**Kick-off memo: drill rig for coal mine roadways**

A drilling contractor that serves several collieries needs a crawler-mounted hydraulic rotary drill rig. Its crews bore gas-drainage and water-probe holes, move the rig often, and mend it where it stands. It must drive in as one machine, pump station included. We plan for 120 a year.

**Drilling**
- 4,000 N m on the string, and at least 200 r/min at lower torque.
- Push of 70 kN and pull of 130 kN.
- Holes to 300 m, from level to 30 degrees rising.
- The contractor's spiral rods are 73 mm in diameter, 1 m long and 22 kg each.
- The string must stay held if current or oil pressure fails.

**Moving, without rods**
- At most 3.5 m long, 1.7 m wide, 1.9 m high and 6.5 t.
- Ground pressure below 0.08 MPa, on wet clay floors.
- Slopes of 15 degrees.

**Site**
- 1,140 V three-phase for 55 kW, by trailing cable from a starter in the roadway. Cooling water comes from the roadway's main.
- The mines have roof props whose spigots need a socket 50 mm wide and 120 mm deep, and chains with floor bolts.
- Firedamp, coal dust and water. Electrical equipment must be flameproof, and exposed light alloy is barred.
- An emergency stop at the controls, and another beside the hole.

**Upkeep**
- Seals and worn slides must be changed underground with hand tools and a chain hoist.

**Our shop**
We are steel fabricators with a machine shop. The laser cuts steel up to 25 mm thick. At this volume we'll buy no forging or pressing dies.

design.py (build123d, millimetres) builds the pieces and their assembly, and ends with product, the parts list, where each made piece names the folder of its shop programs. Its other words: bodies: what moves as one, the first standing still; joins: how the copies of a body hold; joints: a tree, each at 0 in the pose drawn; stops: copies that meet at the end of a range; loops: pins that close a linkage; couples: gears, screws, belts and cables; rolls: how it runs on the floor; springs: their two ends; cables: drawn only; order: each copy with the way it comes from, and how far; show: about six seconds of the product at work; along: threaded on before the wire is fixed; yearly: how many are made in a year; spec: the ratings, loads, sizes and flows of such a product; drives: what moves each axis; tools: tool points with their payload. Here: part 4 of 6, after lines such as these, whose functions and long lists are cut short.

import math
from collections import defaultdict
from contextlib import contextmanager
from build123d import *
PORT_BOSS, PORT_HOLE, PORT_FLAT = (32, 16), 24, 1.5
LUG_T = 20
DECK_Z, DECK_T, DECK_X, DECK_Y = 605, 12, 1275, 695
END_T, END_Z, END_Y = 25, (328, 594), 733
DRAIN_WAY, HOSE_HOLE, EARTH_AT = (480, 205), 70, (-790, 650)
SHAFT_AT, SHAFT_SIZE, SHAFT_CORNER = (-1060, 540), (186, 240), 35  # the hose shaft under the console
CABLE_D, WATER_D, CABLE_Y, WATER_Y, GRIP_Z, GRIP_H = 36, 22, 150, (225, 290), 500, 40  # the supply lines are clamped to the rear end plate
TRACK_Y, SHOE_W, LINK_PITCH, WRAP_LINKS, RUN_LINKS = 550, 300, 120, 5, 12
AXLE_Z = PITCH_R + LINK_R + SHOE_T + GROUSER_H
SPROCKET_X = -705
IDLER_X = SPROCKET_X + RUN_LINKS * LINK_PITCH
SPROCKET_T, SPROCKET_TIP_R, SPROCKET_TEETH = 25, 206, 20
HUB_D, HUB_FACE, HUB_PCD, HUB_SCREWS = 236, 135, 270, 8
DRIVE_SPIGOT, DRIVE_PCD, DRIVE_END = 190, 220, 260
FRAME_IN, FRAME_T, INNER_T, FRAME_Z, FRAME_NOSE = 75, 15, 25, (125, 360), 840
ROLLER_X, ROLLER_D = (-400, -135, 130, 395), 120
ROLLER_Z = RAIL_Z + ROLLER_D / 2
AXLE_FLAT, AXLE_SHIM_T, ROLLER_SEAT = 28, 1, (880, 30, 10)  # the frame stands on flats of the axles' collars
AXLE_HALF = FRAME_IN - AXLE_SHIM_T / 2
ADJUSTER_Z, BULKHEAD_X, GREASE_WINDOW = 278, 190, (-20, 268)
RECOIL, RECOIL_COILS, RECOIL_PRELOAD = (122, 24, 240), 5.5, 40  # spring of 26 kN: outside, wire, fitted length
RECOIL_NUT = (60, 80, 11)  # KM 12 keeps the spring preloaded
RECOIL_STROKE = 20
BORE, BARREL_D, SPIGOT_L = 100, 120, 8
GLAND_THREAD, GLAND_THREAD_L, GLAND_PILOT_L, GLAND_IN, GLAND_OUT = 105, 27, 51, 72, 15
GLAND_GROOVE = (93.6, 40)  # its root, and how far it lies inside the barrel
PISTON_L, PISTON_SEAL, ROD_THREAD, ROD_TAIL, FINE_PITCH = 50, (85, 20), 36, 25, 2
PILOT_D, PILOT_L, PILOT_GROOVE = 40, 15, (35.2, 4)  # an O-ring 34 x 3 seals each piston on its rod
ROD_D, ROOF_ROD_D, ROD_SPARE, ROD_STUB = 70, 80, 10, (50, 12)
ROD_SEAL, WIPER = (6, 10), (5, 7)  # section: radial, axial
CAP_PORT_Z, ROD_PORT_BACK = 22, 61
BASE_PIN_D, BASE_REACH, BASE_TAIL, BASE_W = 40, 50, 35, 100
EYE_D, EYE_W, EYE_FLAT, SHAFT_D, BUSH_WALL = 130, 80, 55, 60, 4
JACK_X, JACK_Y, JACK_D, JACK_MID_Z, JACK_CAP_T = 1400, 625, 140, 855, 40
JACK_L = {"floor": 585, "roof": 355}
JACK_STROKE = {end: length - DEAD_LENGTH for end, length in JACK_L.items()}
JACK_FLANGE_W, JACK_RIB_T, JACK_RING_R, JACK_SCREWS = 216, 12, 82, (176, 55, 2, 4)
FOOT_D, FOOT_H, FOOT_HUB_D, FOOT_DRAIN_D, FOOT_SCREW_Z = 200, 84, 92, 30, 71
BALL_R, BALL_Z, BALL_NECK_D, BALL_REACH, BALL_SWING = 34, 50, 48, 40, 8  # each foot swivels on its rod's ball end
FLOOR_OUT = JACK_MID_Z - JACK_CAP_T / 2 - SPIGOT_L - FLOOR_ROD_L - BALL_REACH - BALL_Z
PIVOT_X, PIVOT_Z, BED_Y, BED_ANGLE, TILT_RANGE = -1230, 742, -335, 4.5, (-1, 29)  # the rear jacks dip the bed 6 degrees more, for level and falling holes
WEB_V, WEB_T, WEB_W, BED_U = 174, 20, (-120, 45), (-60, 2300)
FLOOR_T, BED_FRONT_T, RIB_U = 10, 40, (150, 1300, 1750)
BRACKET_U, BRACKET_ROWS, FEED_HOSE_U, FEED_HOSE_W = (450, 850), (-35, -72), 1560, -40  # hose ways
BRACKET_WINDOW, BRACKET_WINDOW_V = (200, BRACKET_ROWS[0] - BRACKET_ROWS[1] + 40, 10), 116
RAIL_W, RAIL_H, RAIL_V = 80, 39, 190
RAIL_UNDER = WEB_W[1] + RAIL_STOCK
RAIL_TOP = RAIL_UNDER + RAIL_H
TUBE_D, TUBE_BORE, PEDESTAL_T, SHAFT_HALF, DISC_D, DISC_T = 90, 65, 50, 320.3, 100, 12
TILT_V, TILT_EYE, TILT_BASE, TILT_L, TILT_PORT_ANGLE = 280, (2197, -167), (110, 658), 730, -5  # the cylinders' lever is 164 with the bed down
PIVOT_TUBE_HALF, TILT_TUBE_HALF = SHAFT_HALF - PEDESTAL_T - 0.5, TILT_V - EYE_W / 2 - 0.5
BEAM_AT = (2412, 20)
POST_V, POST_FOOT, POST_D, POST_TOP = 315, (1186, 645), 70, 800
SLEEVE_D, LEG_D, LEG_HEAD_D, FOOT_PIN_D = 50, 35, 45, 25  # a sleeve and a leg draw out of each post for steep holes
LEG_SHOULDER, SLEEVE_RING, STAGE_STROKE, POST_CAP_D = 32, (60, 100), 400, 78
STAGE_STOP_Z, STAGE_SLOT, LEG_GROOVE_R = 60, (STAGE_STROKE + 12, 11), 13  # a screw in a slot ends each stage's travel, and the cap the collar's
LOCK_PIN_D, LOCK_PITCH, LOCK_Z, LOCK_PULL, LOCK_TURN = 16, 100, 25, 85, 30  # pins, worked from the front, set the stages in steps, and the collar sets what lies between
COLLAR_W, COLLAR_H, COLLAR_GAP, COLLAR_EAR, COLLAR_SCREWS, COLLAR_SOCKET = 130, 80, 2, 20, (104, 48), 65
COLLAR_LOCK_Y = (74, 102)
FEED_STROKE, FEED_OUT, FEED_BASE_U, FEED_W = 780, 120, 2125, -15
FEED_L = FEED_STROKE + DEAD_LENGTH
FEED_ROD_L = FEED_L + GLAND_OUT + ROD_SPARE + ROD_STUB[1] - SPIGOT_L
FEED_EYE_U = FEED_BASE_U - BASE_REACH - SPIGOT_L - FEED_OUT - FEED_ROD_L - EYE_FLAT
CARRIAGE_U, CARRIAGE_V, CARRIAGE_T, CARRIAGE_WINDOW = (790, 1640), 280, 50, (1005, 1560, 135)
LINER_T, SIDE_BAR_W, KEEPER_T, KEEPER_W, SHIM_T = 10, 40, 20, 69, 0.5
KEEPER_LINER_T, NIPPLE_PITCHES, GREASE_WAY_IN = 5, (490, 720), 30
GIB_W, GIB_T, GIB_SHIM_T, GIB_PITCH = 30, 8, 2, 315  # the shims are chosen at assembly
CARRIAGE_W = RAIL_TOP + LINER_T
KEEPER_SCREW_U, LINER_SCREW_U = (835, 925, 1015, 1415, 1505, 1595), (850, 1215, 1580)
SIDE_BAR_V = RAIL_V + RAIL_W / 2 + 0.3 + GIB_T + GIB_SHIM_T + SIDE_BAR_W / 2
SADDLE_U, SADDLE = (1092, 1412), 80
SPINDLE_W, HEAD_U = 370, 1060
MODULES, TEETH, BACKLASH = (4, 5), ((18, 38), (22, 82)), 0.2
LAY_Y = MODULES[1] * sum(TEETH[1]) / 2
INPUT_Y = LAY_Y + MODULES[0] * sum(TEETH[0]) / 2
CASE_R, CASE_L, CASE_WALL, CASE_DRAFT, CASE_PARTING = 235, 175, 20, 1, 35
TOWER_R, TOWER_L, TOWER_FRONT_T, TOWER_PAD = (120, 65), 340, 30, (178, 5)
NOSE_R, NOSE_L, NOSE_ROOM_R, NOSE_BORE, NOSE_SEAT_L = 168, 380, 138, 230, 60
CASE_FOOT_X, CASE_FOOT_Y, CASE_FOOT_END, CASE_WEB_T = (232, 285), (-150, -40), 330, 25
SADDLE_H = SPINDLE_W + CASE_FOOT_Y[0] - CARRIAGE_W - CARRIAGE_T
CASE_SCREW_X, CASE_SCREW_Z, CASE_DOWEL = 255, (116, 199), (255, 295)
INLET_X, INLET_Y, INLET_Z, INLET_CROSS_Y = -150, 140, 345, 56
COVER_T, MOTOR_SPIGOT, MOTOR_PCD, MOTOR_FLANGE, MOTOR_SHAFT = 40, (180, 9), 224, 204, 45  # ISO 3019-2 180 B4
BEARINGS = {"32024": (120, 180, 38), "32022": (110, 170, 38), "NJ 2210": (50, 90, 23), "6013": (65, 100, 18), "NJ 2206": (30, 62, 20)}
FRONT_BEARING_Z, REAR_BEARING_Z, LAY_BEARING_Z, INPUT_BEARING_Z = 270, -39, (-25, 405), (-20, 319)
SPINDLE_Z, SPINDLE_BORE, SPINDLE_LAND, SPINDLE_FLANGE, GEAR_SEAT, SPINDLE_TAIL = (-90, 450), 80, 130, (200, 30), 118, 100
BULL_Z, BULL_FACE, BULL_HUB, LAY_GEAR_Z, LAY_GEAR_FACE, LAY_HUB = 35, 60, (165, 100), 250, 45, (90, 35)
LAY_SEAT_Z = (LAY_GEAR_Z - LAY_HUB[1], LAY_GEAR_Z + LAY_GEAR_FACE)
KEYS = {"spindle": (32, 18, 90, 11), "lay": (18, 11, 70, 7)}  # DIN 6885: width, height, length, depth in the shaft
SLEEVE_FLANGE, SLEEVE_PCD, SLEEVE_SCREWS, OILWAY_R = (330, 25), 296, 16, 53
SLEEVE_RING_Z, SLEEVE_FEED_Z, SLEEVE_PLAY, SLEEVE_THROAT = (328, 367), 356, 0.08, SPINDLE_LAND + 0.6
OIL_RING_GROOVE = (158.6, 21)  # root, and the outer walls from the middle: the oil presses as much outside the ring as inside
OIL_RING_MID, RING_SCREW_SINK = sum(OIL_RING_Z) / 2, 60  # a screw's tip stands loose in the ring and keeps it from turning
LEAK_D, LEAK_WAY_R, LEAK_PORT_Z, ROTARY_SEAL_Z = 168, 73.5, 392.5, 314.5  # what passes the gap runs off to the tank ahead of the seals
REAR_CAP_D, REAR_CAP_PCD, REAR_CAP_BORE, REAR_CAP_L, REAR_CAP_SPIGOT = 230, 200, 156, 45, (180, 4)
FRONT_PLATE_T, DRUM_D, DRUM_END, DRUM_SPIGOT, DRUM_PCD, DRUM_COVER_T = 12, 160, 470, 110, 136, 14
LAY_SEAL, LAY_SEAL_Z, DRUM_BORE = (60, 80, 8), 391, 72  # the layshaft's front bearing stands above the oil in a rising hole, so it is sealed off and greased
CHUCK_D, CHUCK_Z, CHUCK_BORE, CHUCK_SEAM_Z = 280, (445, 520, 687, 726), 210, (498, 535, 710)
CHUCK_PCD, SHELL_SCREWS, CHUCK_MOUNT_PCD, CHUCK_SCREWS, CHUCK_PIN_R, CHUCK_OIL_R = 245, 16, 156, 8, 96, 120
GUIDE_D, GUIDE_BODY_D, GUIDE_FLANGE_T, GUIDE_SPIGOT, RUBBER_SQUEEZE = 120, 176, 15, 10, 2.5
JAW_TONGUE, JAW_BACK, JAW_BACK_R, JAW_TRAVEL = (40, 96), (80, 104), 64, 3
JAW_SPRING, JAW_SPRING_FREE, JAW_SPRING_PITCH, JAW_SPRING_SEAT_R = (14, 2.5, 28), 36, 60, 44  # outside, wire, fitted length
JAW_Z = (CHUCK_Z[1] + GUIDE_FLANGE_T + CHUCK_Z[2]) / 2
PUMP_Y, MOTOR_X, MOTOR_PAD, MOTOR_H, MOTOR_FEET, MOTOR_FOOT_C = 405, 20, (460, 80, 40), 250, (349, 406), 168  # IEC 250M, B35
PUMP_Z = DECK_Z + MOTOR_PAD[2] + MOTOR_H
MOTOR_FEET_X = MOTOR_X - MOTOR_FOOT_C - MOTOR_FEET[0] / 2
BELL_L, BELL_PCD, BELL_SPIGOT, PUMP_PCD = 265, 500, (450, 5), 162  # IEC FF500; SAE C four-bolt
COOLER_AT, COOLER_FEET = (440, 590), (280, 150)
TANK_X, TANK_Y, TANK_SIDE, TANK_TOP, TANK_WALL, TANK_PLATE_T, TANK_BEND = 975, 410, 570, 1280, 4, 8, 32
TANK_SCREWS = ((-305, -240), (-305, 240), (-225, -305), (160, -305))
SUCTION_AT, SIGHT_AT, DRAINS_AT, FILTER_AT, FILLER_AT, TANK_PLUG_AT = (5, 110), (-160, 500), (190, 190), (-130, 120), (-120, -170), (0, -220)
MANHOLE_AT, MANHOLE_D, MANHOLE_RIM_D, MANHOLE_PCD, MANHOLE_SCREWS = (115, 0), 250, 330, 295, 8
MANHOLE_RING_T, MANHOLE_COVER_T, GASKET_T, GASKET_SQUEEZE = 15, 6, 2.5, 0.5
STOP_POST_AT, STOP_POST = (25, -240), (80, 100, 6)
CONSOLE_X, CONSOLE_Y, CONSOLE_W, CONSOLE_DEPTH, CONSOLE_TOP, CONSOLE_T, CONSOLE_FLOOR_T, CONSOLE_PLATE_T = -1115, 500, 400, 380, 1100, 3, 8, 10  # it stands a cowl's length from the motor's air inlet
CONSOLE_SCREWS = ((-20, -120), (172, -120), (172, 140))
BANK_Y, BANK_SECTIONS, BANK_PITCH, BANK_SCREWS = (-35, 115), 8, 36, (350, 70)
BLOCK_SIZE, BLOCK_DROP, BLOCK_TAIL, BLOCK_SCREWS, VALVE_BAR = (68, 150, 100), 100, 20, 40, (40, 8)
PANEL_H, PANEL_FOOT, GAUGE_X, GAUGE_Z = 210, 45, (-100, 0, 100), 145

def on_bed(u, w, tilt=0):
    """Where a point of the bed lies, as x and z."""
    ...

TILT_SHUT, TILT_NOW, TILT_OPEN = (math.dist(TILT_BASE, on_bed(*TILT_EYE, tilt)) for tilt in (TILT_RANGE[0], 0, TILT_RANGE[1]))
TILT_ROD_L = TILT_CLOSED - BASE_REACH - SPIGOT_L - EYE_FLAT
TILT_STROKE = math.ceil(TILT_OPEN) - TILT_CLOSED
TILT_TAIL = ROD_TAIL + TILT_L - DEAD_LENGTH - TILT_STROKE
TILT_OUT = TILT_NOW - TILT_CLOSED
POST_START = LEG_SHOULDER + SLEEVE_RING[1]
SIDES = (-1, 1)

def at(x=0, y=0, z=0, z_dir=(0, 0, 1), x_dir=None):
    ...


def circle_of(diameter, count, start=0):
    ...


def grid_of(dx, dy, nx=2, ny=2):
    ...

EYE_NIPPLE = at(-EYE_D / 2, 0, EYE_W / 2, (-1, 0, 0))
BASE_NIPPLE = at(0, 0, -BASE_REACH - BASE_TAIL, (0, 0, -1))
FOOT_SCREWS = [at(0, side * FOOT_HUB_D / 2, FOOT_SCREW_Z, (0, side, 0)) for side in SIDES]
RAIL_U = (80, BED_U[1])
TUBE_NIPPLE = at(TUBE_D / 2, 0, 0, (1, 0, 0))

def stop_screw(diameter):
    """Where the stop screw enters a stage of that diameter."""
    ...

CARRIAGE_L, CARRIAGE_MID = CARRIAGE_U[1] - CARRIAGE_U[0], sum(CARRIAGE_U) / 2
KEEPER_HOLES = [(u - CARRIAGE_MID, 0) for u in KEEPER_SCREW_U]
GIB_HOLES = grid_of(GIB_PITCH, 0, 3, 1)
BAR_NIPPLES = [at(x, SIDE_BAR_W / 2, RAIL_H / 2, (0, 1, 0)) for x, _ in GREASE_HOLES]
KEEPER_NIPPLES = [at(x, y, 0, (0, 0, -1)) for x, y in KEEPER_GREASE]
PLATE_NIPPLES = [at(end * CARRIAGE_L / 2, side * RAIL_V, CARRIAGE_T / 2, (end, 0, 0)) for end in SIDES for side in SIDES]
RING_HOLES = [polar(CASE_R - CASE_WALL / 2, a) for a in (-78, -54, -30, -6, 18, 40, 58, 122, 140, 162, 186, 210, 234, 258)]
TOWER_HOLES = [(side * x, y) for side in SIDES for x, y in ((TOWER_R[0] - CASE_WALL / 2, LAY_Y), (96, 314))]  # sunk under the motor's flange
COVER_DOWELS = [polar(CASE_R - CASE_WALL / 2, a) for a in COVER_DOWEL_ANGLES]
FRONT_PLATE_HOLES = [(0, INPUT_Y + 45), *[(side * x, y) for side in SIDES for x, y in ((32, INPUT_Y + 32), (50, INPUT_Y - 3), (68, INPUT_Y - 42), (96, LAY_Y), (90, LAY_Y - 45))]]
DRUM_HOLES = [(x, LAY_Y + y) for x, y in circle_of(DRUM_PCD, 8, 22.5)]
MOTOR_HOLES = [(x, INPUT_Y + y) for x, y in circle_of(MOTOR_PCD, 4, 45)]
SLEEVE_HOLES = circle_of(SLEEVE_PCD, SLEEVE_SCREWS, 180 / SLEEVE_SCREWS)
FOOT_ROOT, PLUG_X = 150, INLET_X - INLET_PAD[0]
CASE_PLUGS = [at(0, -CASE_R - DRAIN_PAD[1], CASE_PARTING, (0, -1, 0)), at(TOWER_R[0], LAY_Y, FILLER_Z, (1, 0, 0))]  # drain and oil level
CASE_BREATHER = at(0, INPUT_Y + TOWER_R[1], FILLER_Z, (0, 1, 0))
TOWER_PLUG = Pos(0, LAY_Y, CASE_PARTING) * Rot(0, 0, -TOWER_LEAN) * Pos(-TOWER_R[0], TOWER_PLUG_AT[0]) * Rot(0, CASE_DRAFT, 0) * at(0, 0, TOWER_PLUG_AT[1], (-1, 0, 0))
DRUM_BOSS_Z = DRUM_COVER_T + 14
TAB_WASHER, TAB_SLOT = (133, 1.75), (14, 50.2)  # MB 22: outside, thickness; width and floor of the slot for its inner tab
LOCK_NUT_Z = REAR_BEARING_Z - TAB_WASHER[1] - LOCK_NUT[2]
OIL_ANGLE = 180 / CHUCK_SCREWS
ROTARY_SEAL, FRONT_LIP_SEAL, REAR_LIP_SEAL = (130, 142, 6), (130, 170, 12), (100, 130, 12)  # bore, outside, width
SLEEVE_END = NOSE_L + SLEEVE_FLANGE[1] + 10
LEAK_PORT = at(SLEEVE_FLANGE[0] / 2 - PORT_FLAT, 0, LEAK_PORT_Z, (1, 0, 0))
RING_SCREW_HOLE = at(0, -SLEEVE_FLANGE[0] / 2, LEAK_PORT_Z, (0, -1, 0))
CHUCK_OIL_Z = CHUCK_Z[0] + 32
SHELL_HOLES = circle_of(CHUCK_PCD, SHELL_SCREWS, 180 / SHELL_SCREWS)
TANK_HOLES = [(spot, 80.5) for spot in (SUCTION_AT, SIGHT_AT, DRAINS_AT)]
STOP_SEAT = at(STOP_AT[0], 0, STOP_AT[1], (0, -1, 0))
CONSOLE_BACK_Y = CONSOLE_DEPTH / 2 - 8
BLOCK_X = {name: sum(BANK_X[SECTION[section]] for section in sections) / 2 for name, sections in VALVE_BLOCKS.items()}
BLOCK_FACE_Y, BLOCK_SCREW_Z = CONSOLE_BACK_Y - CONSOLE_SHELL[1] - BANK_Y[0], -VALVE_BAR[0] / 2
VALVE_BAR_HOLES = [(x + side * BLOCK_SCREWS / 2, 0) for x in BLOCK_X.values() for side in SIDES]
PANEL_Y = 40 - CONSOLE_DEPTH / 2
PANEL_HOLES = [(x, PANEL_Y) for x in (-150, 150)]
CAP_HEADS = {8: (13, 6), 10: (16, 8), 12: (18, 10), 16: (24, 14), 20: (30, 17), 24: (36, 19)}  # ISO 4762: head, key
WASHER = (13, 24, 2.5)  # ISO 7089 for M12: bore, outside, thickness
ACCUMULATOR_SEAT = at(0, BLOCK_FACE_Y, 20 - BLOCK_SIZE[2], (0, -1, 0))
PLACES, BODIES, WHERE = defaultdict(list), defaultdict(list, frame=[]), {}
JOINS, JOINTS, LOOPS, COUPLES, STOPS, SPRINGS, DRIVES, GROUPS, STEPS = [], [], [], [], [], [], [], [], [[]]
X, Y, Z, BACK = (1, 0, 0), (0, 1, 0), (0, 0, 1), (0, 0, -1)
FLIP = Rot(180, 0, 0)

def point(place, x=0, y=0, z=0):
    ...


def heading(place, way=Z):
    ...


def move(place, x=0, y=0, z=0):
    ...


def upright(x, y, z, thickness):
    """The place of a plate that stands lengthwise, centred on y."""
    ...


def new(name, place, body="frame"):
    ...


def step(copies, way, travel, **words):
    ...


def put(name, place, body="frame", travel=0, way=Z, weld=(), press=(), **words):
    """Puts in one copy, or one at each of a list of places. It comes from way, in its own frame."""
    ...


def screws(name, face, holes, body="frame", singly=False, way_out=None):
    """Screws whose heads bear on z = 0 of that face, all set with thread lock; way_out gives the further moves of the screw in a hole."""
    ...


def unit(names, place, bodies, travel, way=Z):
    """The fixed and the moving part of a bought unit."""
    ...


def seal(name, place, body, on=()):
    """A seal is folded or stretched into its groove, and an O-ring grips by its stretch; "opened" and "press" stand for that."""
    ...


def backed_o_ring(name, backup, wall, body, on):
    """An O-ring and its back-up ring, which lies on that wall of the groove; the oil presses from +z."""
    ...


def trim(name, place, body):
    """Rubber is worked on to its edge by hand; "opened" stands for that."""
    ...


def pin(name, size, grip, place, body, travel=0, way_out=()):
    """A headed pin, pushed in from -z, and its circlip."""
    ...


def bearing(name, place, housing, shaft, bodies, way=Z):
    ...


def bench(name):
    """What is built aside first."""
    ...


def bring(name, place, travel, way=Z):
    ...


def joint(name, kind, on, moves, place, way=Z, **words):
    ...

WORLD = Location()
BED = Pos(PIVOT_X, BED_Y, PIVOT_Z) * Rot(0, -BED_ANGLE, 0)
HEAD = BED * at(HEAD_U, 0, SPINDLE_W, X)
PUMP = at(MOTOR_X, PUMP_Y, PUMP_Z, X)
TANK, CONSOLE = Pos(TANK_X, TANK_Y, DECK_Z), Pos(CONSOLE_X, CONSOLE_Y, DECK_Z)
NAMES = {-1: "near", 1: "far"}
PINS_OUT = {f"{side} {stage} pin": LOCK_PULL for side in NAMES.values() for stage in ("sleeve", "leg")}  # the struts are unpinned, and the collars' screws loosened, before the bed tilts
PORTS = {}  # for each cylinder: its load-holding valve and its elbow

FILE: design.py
def lay_track(s):
    side, y = NAMES[s], s * TRACK_Y
    drive, idler, wheel = at(SPROCKET_X, y, AXLE_Z, (0, -s, 0)), upright(IDLER_X, y, AXLE_Z, 0), f"{side} sprocket"
    seat = at(BULKHEAD_X + LUG_T, y, ADJUSTER_Z, X)
    yoke, bulkhead = f"{side} yoke", f"Bulkhead-{SIDES.index(s) + 1}"
    spring = put("Recoil spring", seat, "frame", 230, (0, -1, 0))
    adjuster = put("Track adjuster", seat * Pos(0, 0, RECOIL[2]), yoke, path=[(445, 0, 0), (0, 0, -220)])
    nut = put("Recoil nut", seat * Pos(0, 0, -LUG_T - RECOIL_NUT[2]), yoke, 230, BACK)  # set with thread lock
    _, rim = unit(("Idler yoke", "Idler wheel"), idler, (yoke, f"{side} idler"), 330, X)
    joint(f"{side} recoil", "slide", "frame", yoke, seat, BACK, range=[0, RECOIL_STROKE])
    STOPS.extend({"joint": f"{side} recoil", "at": end, "between": [copy, bulkhead]} for end, copy in ((0, nut), (RECOIL_STROKE, adjuster)))
    SPRINGS.append({"copy": spring, "from": ["frame", point(seat)], "to": [yoke, point(seat, z=RECOIL[2])]})
    joint(f"{side} idler", "hinge", yoke, f"{side} idler", idler, BACK)
    on_chain = {f"{side} idler": rim}
    for k, x in enumerate(ROLLER_X):
        place, name = upright(x, y + s * AXLE_SHIM_T / 2, ROLLER_Z, 0), f"{side} roller {k + 1}"
        _, on_chain[name] = unit(("Roller axle", "Roller shell"), place, ("frame", name), 110, (0, -1, 0))
        put("Roller shim", upright(x, y - s * AXLE_HALF, ROLLER_Z, AXLE_SHIM_T), "frame", 60, (0, -1, 0))
        joint(name, "hinge", "frame", name, place, BACK)
    for e, t in ((-s, INNER_T), (s, FRAME_T)):
        screws(f"Track bolt M12x{t + 20}", at(0, y + e * (FRAME_IN + t), ROLLER_Z, (0, e, 0)), [(x, 0) for x in ROLLER_X])
    motor, hub = unit(("Travel motor", "Travel hub"), drive, ("frame", wheel), 380, BACK)
    screws("Drive screw M16x45", drive * Pos(0, 0, FRAME_IN + INNER_T), circle_of(DRIVE_PCD, HUB_SCREWS), way_out=lambda x, y: [move(drive, math.copysign(150, x))])
    sprocket = put("Sprocket", drive * Pos(0, 0, -SPROCKET_T / 2), wheel, 200, BACK)
    screws("Drive screw M16x45", drive * FLIP * Pos(0, 0, SPROCKET_T / 2), circle_of(HUB_PCD, HUB_SCREWS), wheel)
    track = put("Track", upright(SPROCKET_X, y, AXLE_Z, 0), in_place="wound")
    joint(f"{side} track", "hinge", "frame", wheel, drive, (0, 0, -s))
    COUPLES.extend({"follows": name, "drive": f"{side} track", "between": [copy, sprocket], "belt": track} for name, copy in on_chain.items())
    DRIVES.append({"joint": f"{side} track", "by": [motor, hub], "rated": 3500, "peak": 4200, "speed": 125, "brake": True})


def close_cylinder(name, foot, length, rod, out, body, tail=ROD_TAIL, eye=None):
    """Rod, gland, piston and seals, built aside and screwed into the barrel whose closed end is foot."""
    mouth, start, size = foot * Pos(0, 0, length), foot * Pos(0, 0, SPIGOT_L + out), ROOF_ROD_D if rod == "Roof rod" else ROD_D
    with bench(f"{name} gland"):
        head = put("Roof gland" if rod == "Roof rod" else "Gland", mouth, body)
        backed_o_ring("O-ring 92x4", "Gland back-up ring", mouth * at(0, 0, -GLAND_GROOVE[1], BACK), body, head)
        seal(f"Rod seal {size}", mouth * Pos(0, 0, -10 - ROD_SEAL[1]), body)
        put(f"Wiper {size}", mouth * Pos(0, 0, GLAND_OUT - WIPER[1]), body, 20, press=[head])
    with bench(f"{name} rod"):
        copy = put(rod, start, f"{name} rod")
        if eye:
            place = start * at(-EYE_W / 2, 0, eye + EYE_FLAT, X, BACK)
            put("Bush", place, f"{name} rod", 100, press=[put("Rod eye", place, f"{name} rod", 30, (-1, 0, 0), [copy])])
            put("Grease nipple", place * EYE_NIPPLE, f"{name} rod", 10)
        bring(f"{name} gland", foot, length + 40, BACK)
        seal("O-ring 34x3", start * Pos(0, 0, tail + PISTON_L - PILOT_L / 2), f"{name} rod", [copy])
        piston = put("Piston", start * Pos(0, 0, tail), f"{name} rod", tail + 60, BACK)
        seal("Piston seal", start * Pos(0, 0, tail + (PISTON_L - PISTON_SEAL[1]) / 2), f"{name} rod")
    bring(f"{name} rod", foot, length + 10)
    return copy, piston, head


def weld_ports(tube, outside, length, body):
    put("Port boss", [WHERE[tube] * at(outside / 2, 0, z, X) for z in (CAP_PORT_Z, length - ROD_PORT_BACK)], body, 15, Z, [tube])


def fit_ports(name, foot, outside, length, body, valve="Counterbalance valve", lock_at_cap=True, lock_way=1):
    """A load-holding valve on one port and an elbow on the other; their tails point along the barrel."""
    heights = (CAP_PORT_Z, length - ROD_PORT_BACK)[::1 if lock_at_cap else -1]
    PORTS[name] = [put(piece, foot * at(outside / 2 + PORT_BOSS[1], 0, z, X, (0, 0, way)), body, 15) for piece, z, way in zip((valve, "Elbow"), heights, (lock_way, -lock_way))]


def slide(name, on, foot, low, stroke, rod, piston, cap, head, rest=None, **words):
    """rest: where the load lands before the cylinder is shut, and the two copies that meet there."""
    start, *pair = rest or (low, rod, cap)
    joint(name, "slide", on, f"{name} rod", foot, range=[start, low + stroke], **words)
    STOPS.extend([{"joint": name, "at": start, "between": pair}, {"joint": name, "at": low + stroke, "between": [piston, head]}])


def lay_jack(name, sx, sy, roof_out):
    axis = at(sx * JACK_X, sy * JACK_Y, 0, Z, (sx, 0, 0))
    middle, flange_x = axis * Pos(0, 0, JACK_MID_Z), DECK_X + END_T - JACK_X
    halves = {"floor": middle * FLIP * Pos(0, 0, JACK_CAP_T / 2), "roof": middle * Pos(0, 0, JACK_CAP_T / 2)}
    with bench(f"{name} jack"):
        cap = put("Jack cap", middle)
        barrels = {end: put(piece, halves[end], "frame", 30, Z, [cap]) for end, piece in (("floor", "Jack barrel"), ("roof", "Roof barrel"))}
        ribs = [put("Jack rib", axis * Pos(0, 0, z) * Rot(0, 0, -90), "frame", 400, BACK, [barrels["floor"]]) for z in (END_Z[1] - JACK_RIB_T, END_Z[0])]
        bar = put("Jack bar", axis * at(flange_x + LUG_T, 0, sum(END_Z) / 2, X), "frame", 50, BACK, [barrels["floor"], *ribs])
        put("Jack flange", axis * at(flange_x, 0, sum(END_Z) / 2, X), "frame", 30, BACK, [bar, *ribs])
        for end, tube in barrels.items():
            weld_ports(tube, JACK_D, JACK_L[end], "frame")
        for end, piece, out in (("floor", "Floor rod", FLOOR_OUT), ("roof", "Roof rod", roof_out)):
            jack = f"{name} {end} jack"
            rod, piston, head = close_cylinder(jack, halves[end], JACK_L[end], piece, out, "frame")
            slide(jack, "frame", halves[end], -out, JACK_STROKE[end], rod, piston, cap, head)
            DRIVES.append({"joint": jack, "by": [barrels[end], rod], "rated": 150000, "peak": 165000, "speed": 30, "brake": True})  # the brake is its lock valve
            fit_ports(jack, halves[end], JACK_D, JACK_L[end], "frame", "Jack valve", end == "floor", 1 if end == "floor" else -1)
        put("Jack foot", axis, f"{name} foot", FOOT_H, BACK)
        put("Thread lock screw M10x16", [axis * place for place in FOOT_SCREWS], f"{name} foot", 18)
        joint(f"{name} foot", "ball", f"{name} floor jack rod", f"{name} foot", axis * Pos(0, 0, BALL_Z), range=[-BALL_SWING, BALL_SWING], holds_by="load", after={f"{name} floor jack": -FOOT_H})
    bring(f"{name} jack", axis, 200, X)
    screws("Cap screw M20x40", axis * at(flange_x + LUG_T, 0, sum(END_Z) / 2, X), grid_of(*JACK_SCREWS))


def pinned_cylinder(name, base, barrel_name, length, rod_name, rod_length, out, body, tail=ROD_TAIL, port_angle=0):
    """base lies on the pin, which runs along its x; the ports are turned from there by port_angle."""
    foot = base * Pos(0, 0, BASE_REACH)
    ports = foot * Rot(0, 0, port_angle)
    with bench(f"{name} cylinder"):
        cap = put("Cylinder base", foot, body)
        tube = put(barrel_name, ports, body, 30, Z, [cap])
        weld_ports(tube, BARREL_D, length, body)
        rod, piston, head = close_cylinder(name, foot, length, rod_name, out, body, tail, rod_length)
        fit_ports(name, ports, BARREL_D, length, body)
        put("Grease nipple", foot * BASE_NIPPLE, body, 10)
    return tube, rod, piston, cap, head


def end_discs(centre, body):
    for s in SIDES:
        face = centre * at(0, s * SHAFT_HALF, 0, (0, s, 0))
        put("End disc", face, body, 20)
        screws("Sunk screw M12x35", face * Pos(0, 0, DISC_T - 0.06), [(0, 0)], body)


def lay_pump_station():
    lid = TANK * Pos(0, 0, TANK_TOP - DECK_Z)
    manhole = lid * Pos(*MANHOLE_AT)
    rear = TANK * at(-TANK_SIDE / 2, 0, TANK_PLATE_T, Z, (0, -1, 0))
    bosses = [rear * at(x, 0, z, (0, -1, 0)) for (x, z), _ in TANK_HOLES] + [lid * Pos(*spot) * Rot(0, 0, 180) for spot in (FILTER_AT, FILLER_AT)]
    with bench("tank"):
        floor = put("Tank floor", TANK)
        back = put("Tank rear wall", rear, "frame", 30, Z, [floor])
        front = put("Tank front wall", TANK * at(TANK_SIDE / 2, 0, TANK_PLATE_T, Z, Y), "frame", 30, (0, -1, 0), [floor, back])
        top = put("Tank lid", lid * Pos(0, 0, -TANK_PLATE_T), "frame", 30, Z, [back, front])
        for place, wall in zip(bosses, (back, back, back, top, top)):
            put("Tank boss", place, "frame", 20, Z, [wall])
        put("Manhole ring", manhole, "frame", 20, Z, [top])
        stop_post = put("Stop post", lid * at(*STOP_POST_AT, STOP_POST[1] / 2, X), "frame", 20, Y, [top])
        for name, place in zip(("Suction valve", "Sight glass", "Drain manifold", "Return filter", "Filler cap"), bosses):
            put(name, place * Pos(0, 0, 18), "frame", 340)
        put("Suction strainer", WHERE["Suction valve-1"], path=[(MANHOLE_AT[0] + TANK_SIDE / 2 - 112, 0, 0), (0, 0, TANK_TOP - DECK_Z)])
        put("Manhole gasket", manhole * Pos(0, 0, MANHOLE_RING_T), "frame", 20)
        cover = manhole * Pos(0, 0, MANHOLE_RING_T + GASKET_T - GASKET_SQUEEZE)
        put("Manhole cover", cover, "frame", 20)
        screws("Hex bolt M10x20", cover * Pos(0, 0, MANHOLE_COVER_T), circle_of(MANHOLE_PCD, MANHOLE_SCREWS))
    bring("tank", WORLD, 300)
    put("Tank plug", TANK * at(*TANK_PLUG_AT, -4, BACK), "frame", 40)
    screws("Hex bolt M12x20", TANK * Pos(0, 0, TANK_PLATE_T), TANK_SCREWS)
    put("Oil cooler", Pos(*COOLER_AT, DECK_Z), "frame", 100)
    screws("Hex bolt M12x20", Pos(*COOLER_AT, DECK_Z + 8), grid_of(*COOLER_FEET))
    with bench("pump set"):
        motor, shaft = unit(("Electric motor", "Electric motor shaft"), PUMP, ("frame", "pump shaft"), 0)
        coupling = put("Coupling", PUMP, "pump shaft", 100, press=[shaft])
        put("Bell housing", PUMP, "frame", 250)
        screws("Hex bolt M16x45", PUMP * Pos(0, 0, -22) * FLIP, circle_of(BELL_PCD, 8, 22.5), way_out=lambda x, y: [move(PUMP, x / 2, -y / 2)])
        _, stub = unit(("Tandem pump", "Pump shaft"), PUMP * Pos(0, 0, BELL_L), ("frame", "pump shaft"), 110)
        JOINS.append([stub, coupling, "press"])
        screws("Hex bolt M12x40", PUMP * Pos(0, 0, BELL_L + 20), circle_of(PUMP_PCD, 4, 45), singly=True)
    bring("pump set", WORLD, 700)
    screws("Hex bolt M20x60", Pos(MOTOR_FEET_X, PUMP_Y, PUMP_Z - MOTOR_H + 30), grid_of(*MOTOR_FEET), way_out=lambda x, y: [(0, math.copysign(100, y), 0)])
    joint("pump", "hinge", "frame", "pump shaft", PUMP)
    DRIVES.append({"joint": "pump", "by": [motor, shaft], "rated": 355, "peak": 780, "speed": 8880})
    top = CONSOLE * Pos(0, 0, CONSOLE_TOP - DECK_Z)
    with bench("console"):
        floor = put("Console floor", CONSOLE)
        shell = put("Console shell", CONSOLE * Pos(0, CONSOLE_BACK_Y, CONSOLE_FLOOR_T) * Rot(0, 0, 180), "frame", 30, Z, [floor])
        put("Console top", top * Pos(0, 0, -CONSOLE_PLATE_T), "frame", 30, Z, [shell])
        bar = put("Valve bar", top * at(0, BANK_Y[0] + BLOCK_FACE_Y, BLOCK_SCREW_Z - BLOCK_DROP, (0, -1, 0)), "frame", 60, Z, [shell])
    bring("console", WORLD, 300)
    screws("Hex bolt M12x20", CONSOLE * Pos(0, 0, CONSOLE_FLOOR_T), CONSOLE_SCREWS, way_out=lambda x, y: [(-x / 2, -y - CONSOLE_DEPTH / 2 - 80, 0)])
    trim("Shaft trim", Pos(*SHAFT_AT, DECK_Z - DECK_T), "frame")
    trim("Deck grommet", Pos(*DRAIN_WAY, DECK_Z - DECK_T), "frame")
    put("Earth lug", Pos(*EARTH_AT, DECK_Z), "frame", 30)  # on bare metal
    put("Toothed washer", Pos(*EARTH_AT, DECK_Z + 3), "frame", 30)
    screws("Hex bolt M12x16", Pos(0, 0, DECK_Z + 4), [EARTH_AT])
    face = top * Pos(0, PANEL_Y - 28, 0)
    panel = put("Gauge panel", face, "frame", 50)
    screws("Hex bolt M10x16", top * Pos(0, 0, CONSOLE_T), PANEL_HOLES)
    for x in GAUGE_X:
        JOINS.append([put("Gauge", face * at(x, CONSOLE_T, GAUGE_Z, Y), "frame", 70), panel, "clamp"])
    for wall, seat in ((shell, STOP_SEAT), (stop_post, Pos(0, 10, STOP_POST[2]))):
        JOINS.append([put("Stop button", WHERE[wall] * seat, "frame", 70), wall, "clamp"])
    for name, ys in (("Cable clamp", [CABLE_Y]), ("Hose clamp", WATER_Y)):
        put(name, [at(-DECK_X - END_T, y, GRIP_Z, (-1, 0, 0)) for y in ys], "frame", 20, Z, ["End plate-1"])
    for name, y in zip(("Valve bank", "Jack bank"), BANK_Y):
        put(name, top * Pos(0, y, 0), "frame", 50)
        screws("Hex bolt M10x25", top * Pos(0, y, 12), grid_of(*BANK_SCREWS))
    for name, x in BLOCK_X.items():
        put(name, top * Pos(x, BANK_Y[0], -BLOCK_DROP), path=[(0, 0, -80), (0, -200, 0)])
    screws("Hex bolt M10x25", WHERE[bar] * Pos(0, 0, VALVE_BAR[1]), VALVE_BAR_HOLES)
    put("Accumulator", WHERE["Grip interlock-1"] * ACCUMULATOR_SEAT, "frame", 20)


def lay_tilt_cylinders():
    eye_x, eye_z = on_bed(*TILT_EYE)
    for s in SIDES:
        name, y = f"{NAMES[s]} tilt", BED_Y + s * TILT_V
        base = at(TILT_BASE[0], y, TILT_BASE[1], (eye_x - TILT_BASE[0], 0, eye_z - TILT_BASE[1]), Y)
        tube, *ends = pinned_cylinder(name, base, "Tilt barrel", TILT_L, "Tilt rod", TILT_ROD_L, TILT_OUT, f"{name} barrel", TILT_TAIL, TILT_PORT_ANGLE)
        bring(f"{name} cylinder", WORLD, 600)
        pin("Base pin", BASE_PIN_D, BASE_W + 2 + 2 * LUG_T, at(TILT_BASE[0], y + s * (BASE_W / 2 + 1 + LUG_T), TILT_BASE[1], (0, -s, 0)), "frame")
        joint(f"{name} swing", "hinge", "frame", f"{name} barrel", base, (-1, 0, 0), range=[-5, 60], after=PINS_OUT)
        slide(name, f"{name} barrel", base, -TILT_OUT, TILT_STROKE, *ends, rest=(TILT_SHUT - TILT_NOW, f"{NAMES[s].title()} web-1", "Bed rest-1"), after=PINS_OUT)
        DRIVES.append({"joint": name, "by": [tube, ends[0]], "rated": 100000, "peak": 110000, "speed": 15, "brake": True})  # on the auxiliary pump, reduced to 14 MPa; the brake is its counterbalance valve
        LOOPS.append({"between": [f"{name} rod", "bed"], "at": [eye_x, y, eye_z], "axis": Y})


def lay_bed():
    low, front = WEB_W[0], BED_U[1] - BED_FRONT_T
    with bench("bed"):
        floor = put("Bed floor", BED * Pos(front / 2, 0, low), "bed")
        ribs = put("Bed rib", [BED * at(u, 0, 0, X) for u in RIB_U], "bed", 50, Y, [floor])
        nose = put("Bed front", BED * at(front, 0, sum(WEB_W) / 2, X), "bed", 50, Z, [floor])
        put("Feed lug", [BED * at(FEED_BASE_U, e * (BASE_W + 2 + LUG_T) / 2 + LUG_T / 2, FEED_W, (0, -1, 0), Z) for e in SIDES], "bed", 150, X, [nose])
        webs = [put(f"{NAMES[s].title()} web", BED * upright(0, s * (WEB_V + WEB_T / 2), 0, WEB_T), "bed", 50, (0, 0, -s), [floor, nose, *ribs]) for s in SIDES]
        tubes = [(put(name, BED * upright(u, 0, w, 0), "bed", 500, Z, webs), u, w, half) for name, (u, w), half in (("Pivot tube", (0, 0), PIVOT_TUBE_HALF), ("Tilt tube", TILT_EYE, TILT_TUBE_HALF))]
        for s, web in zip(SIDES, webs):
            put(f"{NAMES[s].title()} rail", BED * Pos(sum(RAIL_U) / 2, s * RAIL_V, WEB_W[1]), "bed", 50, Z, [web])
        put("Hose rest", BED * at(BED_U[0], 0, 0, X), "bed", 50, BACK, webs)
        put("Hose bracket", [BED * at(u, WEB_V + WEB_T, 0, X) for u in BRACKET_U], "bed", 50, X, [webs[1]])
        for tube, u, w, half in tubes:
            put("Bush", [BED * at(u, s * (half - EYE_W), w, (0, s, 0)) for s in SIDES], "bed", 100, press=[tube])
            put("Grease nipple", WHERE[tube] * TUBE_NIPPLE, "bed", 10)
        trim("Bracket trim", [BED * at(u, WEB_V + WEB_T + BRACKET_WINDOW_V, sum(BRACKET_ROWS) / 2, X) for u in BRACKET_U], "bed")
        trim("Web grommet", BED * at(FEED_HOSE_U, WEB_V, FEED_HOSE_W, Y), "bed")
    bring("bed", WORLD, 300)
    put("Shaft", BED * upright(0, 0, 0, 0), "frame", 660)
    end_discs(BED, "frame")
    joint("tilt", "hinge", "frame", "bed", BED, (0, -1, 0), range=list(TILT_RANGE), after=PINS_OUT)
    STOPS.append({"joint": "tilt", "at": TILT_RANGE[0], "between": [webs[0], "Bed rest-1"]})
    put("Shaft", BED * upright(TILT_EYE[0], 0, TILT_EYE[1], 0), "bed", 660)
    end_discs(BED * Pos(TILT_EYE[0], 0, TILT_EYE[1]), "bed")


def lay_struts():
    beam_x, beam_z = on_bed(*BEAM_AT)
    lean = Rot(0, math.degrees(math.atan2(beam_x - POST_FOOT[0], beam_z - POST_FOOT[1])), 0)
    raised = {**PINS_OUT, "near tilt": 130}  # the struts draw out as the bed rises
    collar_z = math.dist(POST_FOOT, (beam_x, beam_z))
    post_slide = [POST_START + STAGE_STOP_Z + CAP_HEADS[10][0] / 2 + COLLAR_H / 2 - collar_z, POST_TOP - COLLAR_H / 2 - collar_z]
    put("Collar beam", Pos(beam_x, BED_Y, beam_z) * upright(0, 0, 0, 0), "collar beam", 500)
    joint("collar beam", "hinge", "bed", "collar beam", Pos(beam_x, BED_Y, beam_z), Y, range=[-5, 18], after=PINS_OUT)
    for s in SIDES:
        side, y = NAMES[s], BED_Y + s * POST_V
        foot, seat = Pos(POST_FOOT[0], y, POST_FOOT[1]) * lean, Pos(beam_x, y, beam_z) * lean * Rot(90 + 90 * s, 0, 0)
        collar = put("Collar", seat, "collar beam", 80, (0, -1, 0))
        screws("Thread lock screw M12x25", seat * at(SHAFT_D / 2 - 0.1 + 25, 0, 0, X), [(v, 0) for v in COLLAR_LOCK_Y], "collar beam")
        ring_foot, post_foot = (foot * Pos(0, 0, z) * Rot(0, 0, -90 - s * LOCK_TURN) for z in (LEG_SHOULDER, POST_START))
        with bench(f"{side} sleeve"):
            sleeve = put("Post sleeve", post_foot, f"{side} sleeve")
            sleeve_ring = put("Sleeve ring", ring_foot, f"{side} sleeve", 20, BACK, [sleeve])
        with bench(f"{side} leg"):
            leg = put("Post leg", ring_foot, f"{side} leg")
            eye = put("Leg eye", foot, f"{side} leg", 20, BACK, [leg])
        with bench(f"{side} post"):
            post = put("Post", post_foot, f"{side} post")
            post_cap = put("Post cap", foot * Pos(0, 0, POST_TOP), f"{side} post", 20, weld=[post])
            for name in (f"{side} sleeve", f"{side} leg"):
                bring(name, foot, 770, BACK)
            post_stop = put("Thread lock screw M10x16", post_foot * stop_screw(POST_D), f"{side} post", 18)
            ring_stop = put("Thread lock screw M10x16", ring_foot * stop_screw(SLEEVE_RING[0]), f"{side} sleeve", 18)
        step([f"@{side} post"], None, 0, path=[move(foot, z=55), (0, 70 * s, 0), move(foot, z=400)])
        pin("Foot pin", FOOT_PIN_D, LEG_HEAD_D + 1 + 2 * LUG_T, foot * at(0, s * (LEG_HEAD_D / 2 + 0.5 + LUG_T), 0, (0, -s, 0)), "frame", way_out=[(0, -60 * s, 0)])
        cap = put("Collar cap", seat, "collar beam", 50, (0, -1, 0))
        screws("Cap screw M12x40", seat * at(0, -COLLAR_GAP - COLLAR_EAR, 0, (0, -1, 0)), grid_of(*COLLAR_SCREWS), "collar beam")
        joint(f"{side} post", "slide", "collar beam", f"{side} post", Pos(beam_x, y, beam_z) * lean, BACK, range=post_slide, holds_by=[cap, post], after=raised)
        STOPS.extend({"joint": f"{side} post", "at": end, "between": [copy, collar if s < 0 else cap]} for end, copy in zip(post_slide, (post_stop, post_cap)))
        for name, on, inner, grip, base, shut, stop in ((f"{side} sleeve", f"{side} post", sleeve, POST_D, post_foot, [sleeve_ring, post], post_stop),
                                                        (f"{side} leg", f"{side} sleeve", leg, SLEEVE_RING[0], ring_foot, [eye, sleeve_ring], ring_stop)):
            place = base * at(0, grip / 2, LOCK_Z, Y)
            lock = put(f"Lock pin {grip}", place, f"{name} pin", LOCK_PULL)
            joint(f"{name} pin", "slide", on, f"{name} pin", place, range=[0, LOCK_PULL], comes_out=True)
            joint(name, "slide", on, name, foot * Pos(0, 0, POST_TOP), BACK, range=[0, STAGE_STROKE], holds_by=[lock, inner], after=raised)
            STOPS.extend([{"joint": name, "at": 0, "between": shut}, {"joint": name, "at": STAGE_STROKE, "between": [inner, stop]}])
        LOOPS.append({"between": [f"{side} leg", "frame"], "at": point(foot), "axis": Y})


def lay_carriage():
    base, top = BED * at(FEED_BASE_U, 0, FEED_W, (-1, 0, 0), Y), CARRIAGE_W + CARRIAGE_T
    tube, rod, piston, cap, head = pinned_cylinder("feed", base, "Feed barrel", FEED_L, "Feed rod", FEED_ROD_L, FEED_OUT, "bed")
    bring("feed cylinder", BED, 300)
    pin("Base pin", BASE_PIN_D, BASE_W + 2 + 2 * LUG_T, BED * at(FEED_BASE_U, BASE_W / 2 + 1 + LUG_T, FEED_W, (0, -1, 0)), "bed", 290)
    slide("feed", "bed", base, -FEED_OUT, FEED_STROKE, rod, piston, cap, head)
    DRIVES.append({"joint": "feed", "by": [tube, rod], "rated": 84000, "peak": 155000, "speed": 220, "brake": True})  # the brake is its counterbalance valve
    bars = {s: BED * Pos(CARRIAGE_MID, s * SIDE_BAR_V, RAIL_UNDER) * Rot(0, 0, 90 - 90 * s) for s in SIDES}
    with bench("carriage"):
        deck = put("Carriage plate", BED * Pos(CARRIAGE_MID, 0, CARRIAGE_W), RIDER)
        put("Side bar", list(bars.values()), RIDER, 30, BACK, [deck])
        put("Carriage lug", [BED * upright(FEED_EYE_U, e * (EYE_W + 2 + LUG_T) / 2, FEED_W, LUG_T) * Rot(0, 0, 180) for e in SIDES], RIDER, 30, Y, [deck])
        for s in SIDES:
            block = put(f"{NAMES[s].title()} saddle", BED * Pos(HEAD_U, s * (CARRIAGE_V - SADDLE / 2), top + SADDLE_H), RIDER, 30, Z, [deck])
            for end, u, e in (("Rear", SADDLE_U[0], -1), ("Front", SADDLE_U[1], 1)):
                put(f"{end} gusset", BED * at(u, s * (CARRIAGE_V - LUG_T / 2) + e * LUG_T / 2, top, (0, -e, 0), (e, 0, 0)), RIDER, 100, Y, [deck, block])
        for s in SIDES:
            face = BED * at(CARRIAGE_MID, s * RAIL_V, RAIL_TOP, BACK)
            put("Liner", face, RIDER, 60)
            screws("Sunk screw M8x20", face * Pos(0, 0, -1.04), [(u - CARRIAGE_MID, 0) for u in LINER_SCREW_U], RIDER)
            face = bars[s] * at(0, -SIDE_BAR_W / 2, RAIL_H / 2, (0, -1, 0))
            put("Gib shim", face, RIDER, 30)
            put("Gib", face * Pos(0, 0, GIB_SHIM_T + GIB_T), RIDER, 30)
            screws("Sunk screw M8x20", face * Pos(0, 0, GIB_SHIM_T + GIB_T - 0.54), GIB_HOLES, RIDER)
        put("Grease nipple", [*[WHERE[deck] * place for place in PLATE_NIPPLES], *[bar * place for bar in bars.values() for place in BAR_NIPPLES]], RIDER, 10)
    bring("carriage", BED, 250)
    pin("Eye pin", SHAFT_D, EYE_W + 2 + 2 * LUG_T, BED * at(FEED_EYE_U, EYE_W / 2 + 1 + LUG_T, FEED_W, (0, -1, 0)), RIDER, 350, [move(BED, 150), move(BED, z=300)])
    for bar in bars.values():
        under = bar
        for name, thickness in (("Shim", SHIM_T), ("Keeper liner", KEEPER_LINER_T), ("Keeper", KEEPER_T)):
            under = under * Pos(0, 0, -thickness)
            put(name, under, RIDER, 100, Y)
        screws("Hex bolt M16x50", under * FLIP, KEEPER_HOLES, RIDER, singly=True)
        put("Grease nipple", [under * place for place in KEEPER_NIPPLES], RIDER, 10)


RIDER = "feed rod"  # the body of the carriage, the head's case and the feed cylinder's rod
LAY_TURN = 90 + 180 / TEETH[0][1]
SPINDLE = HEAD * Rot(0, 0, 90 - (LAY_TURN - 90) * TEETH[1][0] / TEETH[1][1] + 180 / TEETH[1][1])
LAYSHAFT, INPUT = HEAD * Pos(0, LAY_Y, 0) * Rot(0, 0, LAY_TURN), HEAD * Pos(0, INPUT_Y, 0) * Rot(0, 0, -90)
ROTATION_MOTOR = HEAD * Pos(0, INPUT_Y, -COVER_T)

def lay_head():
    on = lambda frame, z: frame * Pos(0, 0, z)
    behind = lambda z: HEAD * Pos(0, 0, z) * Rot(0, 180, 0)
    with bench("oil ring"):
        floating = put("Oil ring", HEAD, RIDER)
        for s in SIDES:
            backed_o_ring("O-ring 157x4", "Oil ring back-up ring", HEAD * at(0, 0, OIL_RING_MID + s * OIL_RING_GROOVE[1], (0, 0, -s)), RIDER, floating)
    with bench("oil sleeve"):
        sleeve = put("Oil sleeve", HEAD, RIDER)
        seal("Rotary seal", on(HEAD, ROTARY_SEAL_Z), RIDER)  # keeps the leak oil out of the gear case
        for z in SLEEVE_RING_Z:
            seal("O-ring 220x5", on(HEAD, z), RIDER, [sleeve])
        bring("oil ring", HEAD, 100)
        put("Thread lock screw M8x30", HEAD * RING_SCREW_HOLE * Pos(0, 0, -RING_SCREW_SINK), RIDER, 100)
        put("Front lip seal", on(HEAD, SLEEVE_END - FRONT_LIP_SEAL[2]), RIDER, 30, press=[sleeve])
    with bench("spindle"):
        spindle = put("Spindle", SPINDLE, "spindle")
        put("Support ring", on(SPINDLE, SPINDLE_Z[0]), "spindle", 50, BACK, press=[spindle])
        bring("oil sleeve", HEAD, 520, BACK)
        rings = unit(("Bearing 32024 outer", "Bearing 32024 inner"), on(HEAD, FRONT_BEARING_Z), (RIDER, "spindle"), 410, BACK)
        JOINS.extend([[rings[0], sleeve, "press"], [rings[1], spindle, "press"]])
        put("Front spacer", on(SPINDLE, BULL_Z + BULL_HUB[1]), "spindle", 370, BACK)
        put("Spindle key", SPINDLE * at(GEAR_SEAT / 2 - KEYS["spindle"][3], 0, BULL_Z + BULL_HUB[1] / 2 + 2, X, Z), "spindle", 30, press=[spindle])
    with bench("layshaft"):
        layshaft = put("Layshaft", LAYSHAFT, "layshaft")
        put("Lay key", LAYSHAFT * at(SHAFT_D / 2 - KEYS["lay"][3], 0, sum(LAY_SEAT_Z) / 2, X, Z), "layshaft", 30, press=[layshaft])
        gear = put("Lay gear", on(LAYSHAFT, LAY_GEAR_Z), "layshaft", 225, press=[layshaft])
        JOINS.append([put("Circlip 60", on(LAYSHAFT, LAY_SEAT_Z[1] + 0.05), "layshaft", 140), layshaft, "snap"])
    with bench("head"):
        case = put("Gear case", HEAD, RIDER)
        bring("layshaft", HEAD, 450, BACK)
        pinion = put("Input shaft", INPUT, "input shaft", 360, BACK)
        bring("spindle", HEAD, 500)
        flange = on(HEAD, NOSE_L + SLEEVE_FLANGE[1])
        put("Washer M12", [flange * Pos(*hole) for hole in SLEEVE_HOLES], RIDER, 10)
        screws("Hex bolt M12x50", on(flange, WASHER[2]), SLEEVE_HOLES, RIDER)
        bull = put("Bull gear", on(SPINDLE, BULL_Z), "spindle", 240, BACK, press=[spindle])
        put("Rear spacer", on(SPINDLE, REAR_BEARING_Z + BEARINGS["32022"][2]), "spindle", 140, BACK)
        bearing("NJ 2210", on(LAYSHAFT, LAY_BEARING_Z[0]), "Case cover-1", layshaft, (RIDER, "layshaft"), BACK)
        bearing("6013", on(INPUT, INPUT_BEARING_Z[0]), "Case cover-1", pinion, (RIDER, "input shaft"), BACK)
        put("Dowel 10x40", [HEAD * Pos(x, y, -20) for x, y in COVER_DOWELS], RIDER, 40, BACK, press=[case])
        cover = put("Case cover", HEAD, RIDER, 110, BACK)
        screws("Cap screw M10x50", behind(11 - COVER_T), TOWER_HOLES, RIDER)
        screws("Cap screw M10x60", behind(-COVER_T), RING_HOLES, RIDER)
        bearing("32022", behind(REAR_BEARING_Z + BEARINGS["32022"][2]), cover, spindle, (RIDER, "spindle"))
        put("Tab washer", on(SPINDLE, REAR_BEARING_Z - TAB_WASHER[1]), "spindle", 60, BACK)
        put("Lock nut", on(SPINDLE, LOCK_NUT_Z), "spindle", 60, BACK)
        put("Bearing shim", on(HEAD, -COVER_T), RIDER, 60, BACK)
        cap = put("Rear cap", behind(-COVER_T), RIDER, 60)
        screws("Cap screw M12x40", behind(-COVER_T - 18), circle_of(REAR_CAP_PCD, 8), RIDER)
        put("Rear lip seal", behind(REAR_LIP_SEAL[2] - COVER_T - REAR_CAP_L), RIDER, 30, press=[cap])
        bearing("NJ 2206", on(INPUT, INPUT_BEARING_Z[1]), case, pinion, (RIDER, "input shaft"))
        put("Front plate", on(HEAD, TOWER_L), RIDER, 120)
        screws("Hex bolt M10x30", on(HEAD, TOWER_L + FRONT_PLATE_T), FRONT_PLATE_HOLES, RIDER)
        with bench("bearing drum"):
            drum = put("Bearing drum", HEAD * Pos(0, LAY_Y, 0), RIDER)
            put("Lay seal", HEAD * Pos(0, LAY_Y, LAY_SEAL_Z), RIDER, 90, press=[drum])  # its lip looks into the case, and lets spent grease pass
        bring("bearing drum", HEAD, 130)
        bearing("NJ 2210", on(LAYSHAFT, LAY_BEARING_Z[1]), drum, layshaft, (RIDER, "layshaft"))
        put("Lay shim", HEAD * Pos(0, LAY_Y, LAY_BEARING_Z[1] + BEARINGS["NJ 2210"][2]), RIDER, 60)
        put("Drum cover", HEAD * Pos(0, LAY_Y, DRUM_END), RIDER, 60)
        screws("Cap screw M10x160", on(HEAD, DRUM_END + DRUM_COVER_T), DRUM_HOLES, RIDER)
        put("Grease nipple", HEAD * Pos(0, LAY_Y, DRUM_END + DRUM_BOSS_Z), RIDER, 10)
        motor = [new("Rotation motor", ROTATION_MOTOR, RIDER), new("Rotation motor shaft", on(INPUT, -COVER_T), "input shaft")]
        step(motor, heading(HEAD, BACK), 100)
        screws("Hex bolt M16x45", behind(-COVER_T - 22), MOTOR_HOLES, RIDER, singly=True)
        put("Oil plug", [HEAD * place * Pos(0, 0, -2) for place in (at(PLUG_X, INLET_CROSS_Y, INLET_Z, (-1, 0, 0)), *CASE_PLUGS)], RIDER, 15)
        put("Breather", HEAD * CASE_BREATHER, RIDER, 20)  # the gear oil is filled here; the covers lie on liquid gasket
        put("Inspection plug", HEAD * TOWER_PLUG, RIDER, 15)
        PORTS["oil sleeve"] = [put("Elbow", HEAD * LEAK_PORT, RIDER, 15)]
        put("Chuck filter", HEAD * at(INLET_X, INLET_Y, INLET_Z, Y, BACK), RIDER, 20)
    for s, name in zip(SIDES, ("Dowel 20x50", "Diamond pin")):
        put(name, HEAD * at(s * CASE_DOWEL[0], CASE_FOOT_Y[0] - 30, CASE_DOWEL[1], Y), RIDER, 50, press=[f"{NAMES[s].title()} saddle-1"])
    bring("head", BED, 400)
    screws("Cap screw M24x150", HEAD * at(0, CASE_FOOT_Y[1], 0, Y), [(s * CASE_SCREW_X, -z) for s in SIDES for z in CASE_SCREW_Z], RIDER)
    for name, place in (("spindle", SPINDLE), ("layshaft", LAYSHAFT), ("input shaft", INPUT)):
        joint(name, "hinge", RIDER, name, on(place, CASE_L))
    COUPLES.append({"follows": "layshaft", "drive": "spindle", "ratio": -TEETH[1][1] / TEETH[1][0], "between": [layshaft, bull]})
    COUPLES.append({"follows": "input shaft", "drive": "layshaft", "ratio": -TEETH[0][1] / TEETH[0][0], "between": [pinion, gear]})
    DRIVES.append({"joint": "spindle", "by": motor, "rated": 4000, "peak": 4350, "speed": 1440})


def lay_chuck():
    _, rear, _, nose = CHUCK_Z
    oil = SPINDLE * Rot(0, 0, OIL_ANGLE)
    put("O-ring 13x3", oil * Pos(OILWAY_R, 0, SPINDLE_Z[1] - 1.15), "spindle", 20)
    disc = put("Chuck back", SPINDLE, "spindle", 100)
    screws("Cap screw M16x70", SPINDLE * Pos(0, 0, rear - 25), circle_of(CHUCK_MOUNT_PCD, CHUCK_SCREWS), "spindle")
    put("Dowel 12x40", [SPINDLE * Pos(x, y, rear - 25) for x, y in circle_of(2 * CHUCK_PIN_R, 4, 3 * OIL_ANGLE)], "spindle", 50, press=[disc])
    put("Jaw guide", SPINDLE, "spindle", 60)
    for k in range(4):
        name, radial = f"chuck jaw {k + 1}", SPINDLE * Rot(0, 0, 90 * k) * at(0, 0, JAW_Z, X)
        for spring in put("Jaw spring", [radial * Pos(s * JAW_SPRING_PITCH / 2, 0, JAW_SPRING_SEAT_R) for s in SIDES], "spindle", 45):
            SPRINGS.append({"copy": spring, "from": ["spindle", point(WHERE[spring])], "to": [name, point(WHERE[spring], z=JAW_SPRING[2])]})
        put("Chuck jaw", radial, name, 50)
        joint(name, "slide", "spindle", name, radial, range=[0, JAW_TRAVEL], holds_by="load")  # oil behind the rubber sleeve shuts it, its springs open it
    put("Rubber sleeve", SPINDLE * Pos(0, 0, rear + GUIDE_FLANGE_T), "spindle", 180)
    put("O-ring 13x3", oil * Pos(CHUCK_OIL_R, 0, rear - 1.15), "spindle", 20)
    put("Chuck shell", SPINDLE, "spindle", 200)
    put("Chuck front", SPINDLE, "spindle", 40)
    screws("Cap screw M16x210", SPINDLE * Pos(0, 0, nose - 20), SHELL_HOLES, "spindle")
    put("Oil plug", [oil * at(CHUCK_D / 2 - 2, 0, CHUCK_OIL_Z + 5, X), oil * at(CHUCK_D / 2, 0, rear + 60, X)], "spindle", 15)
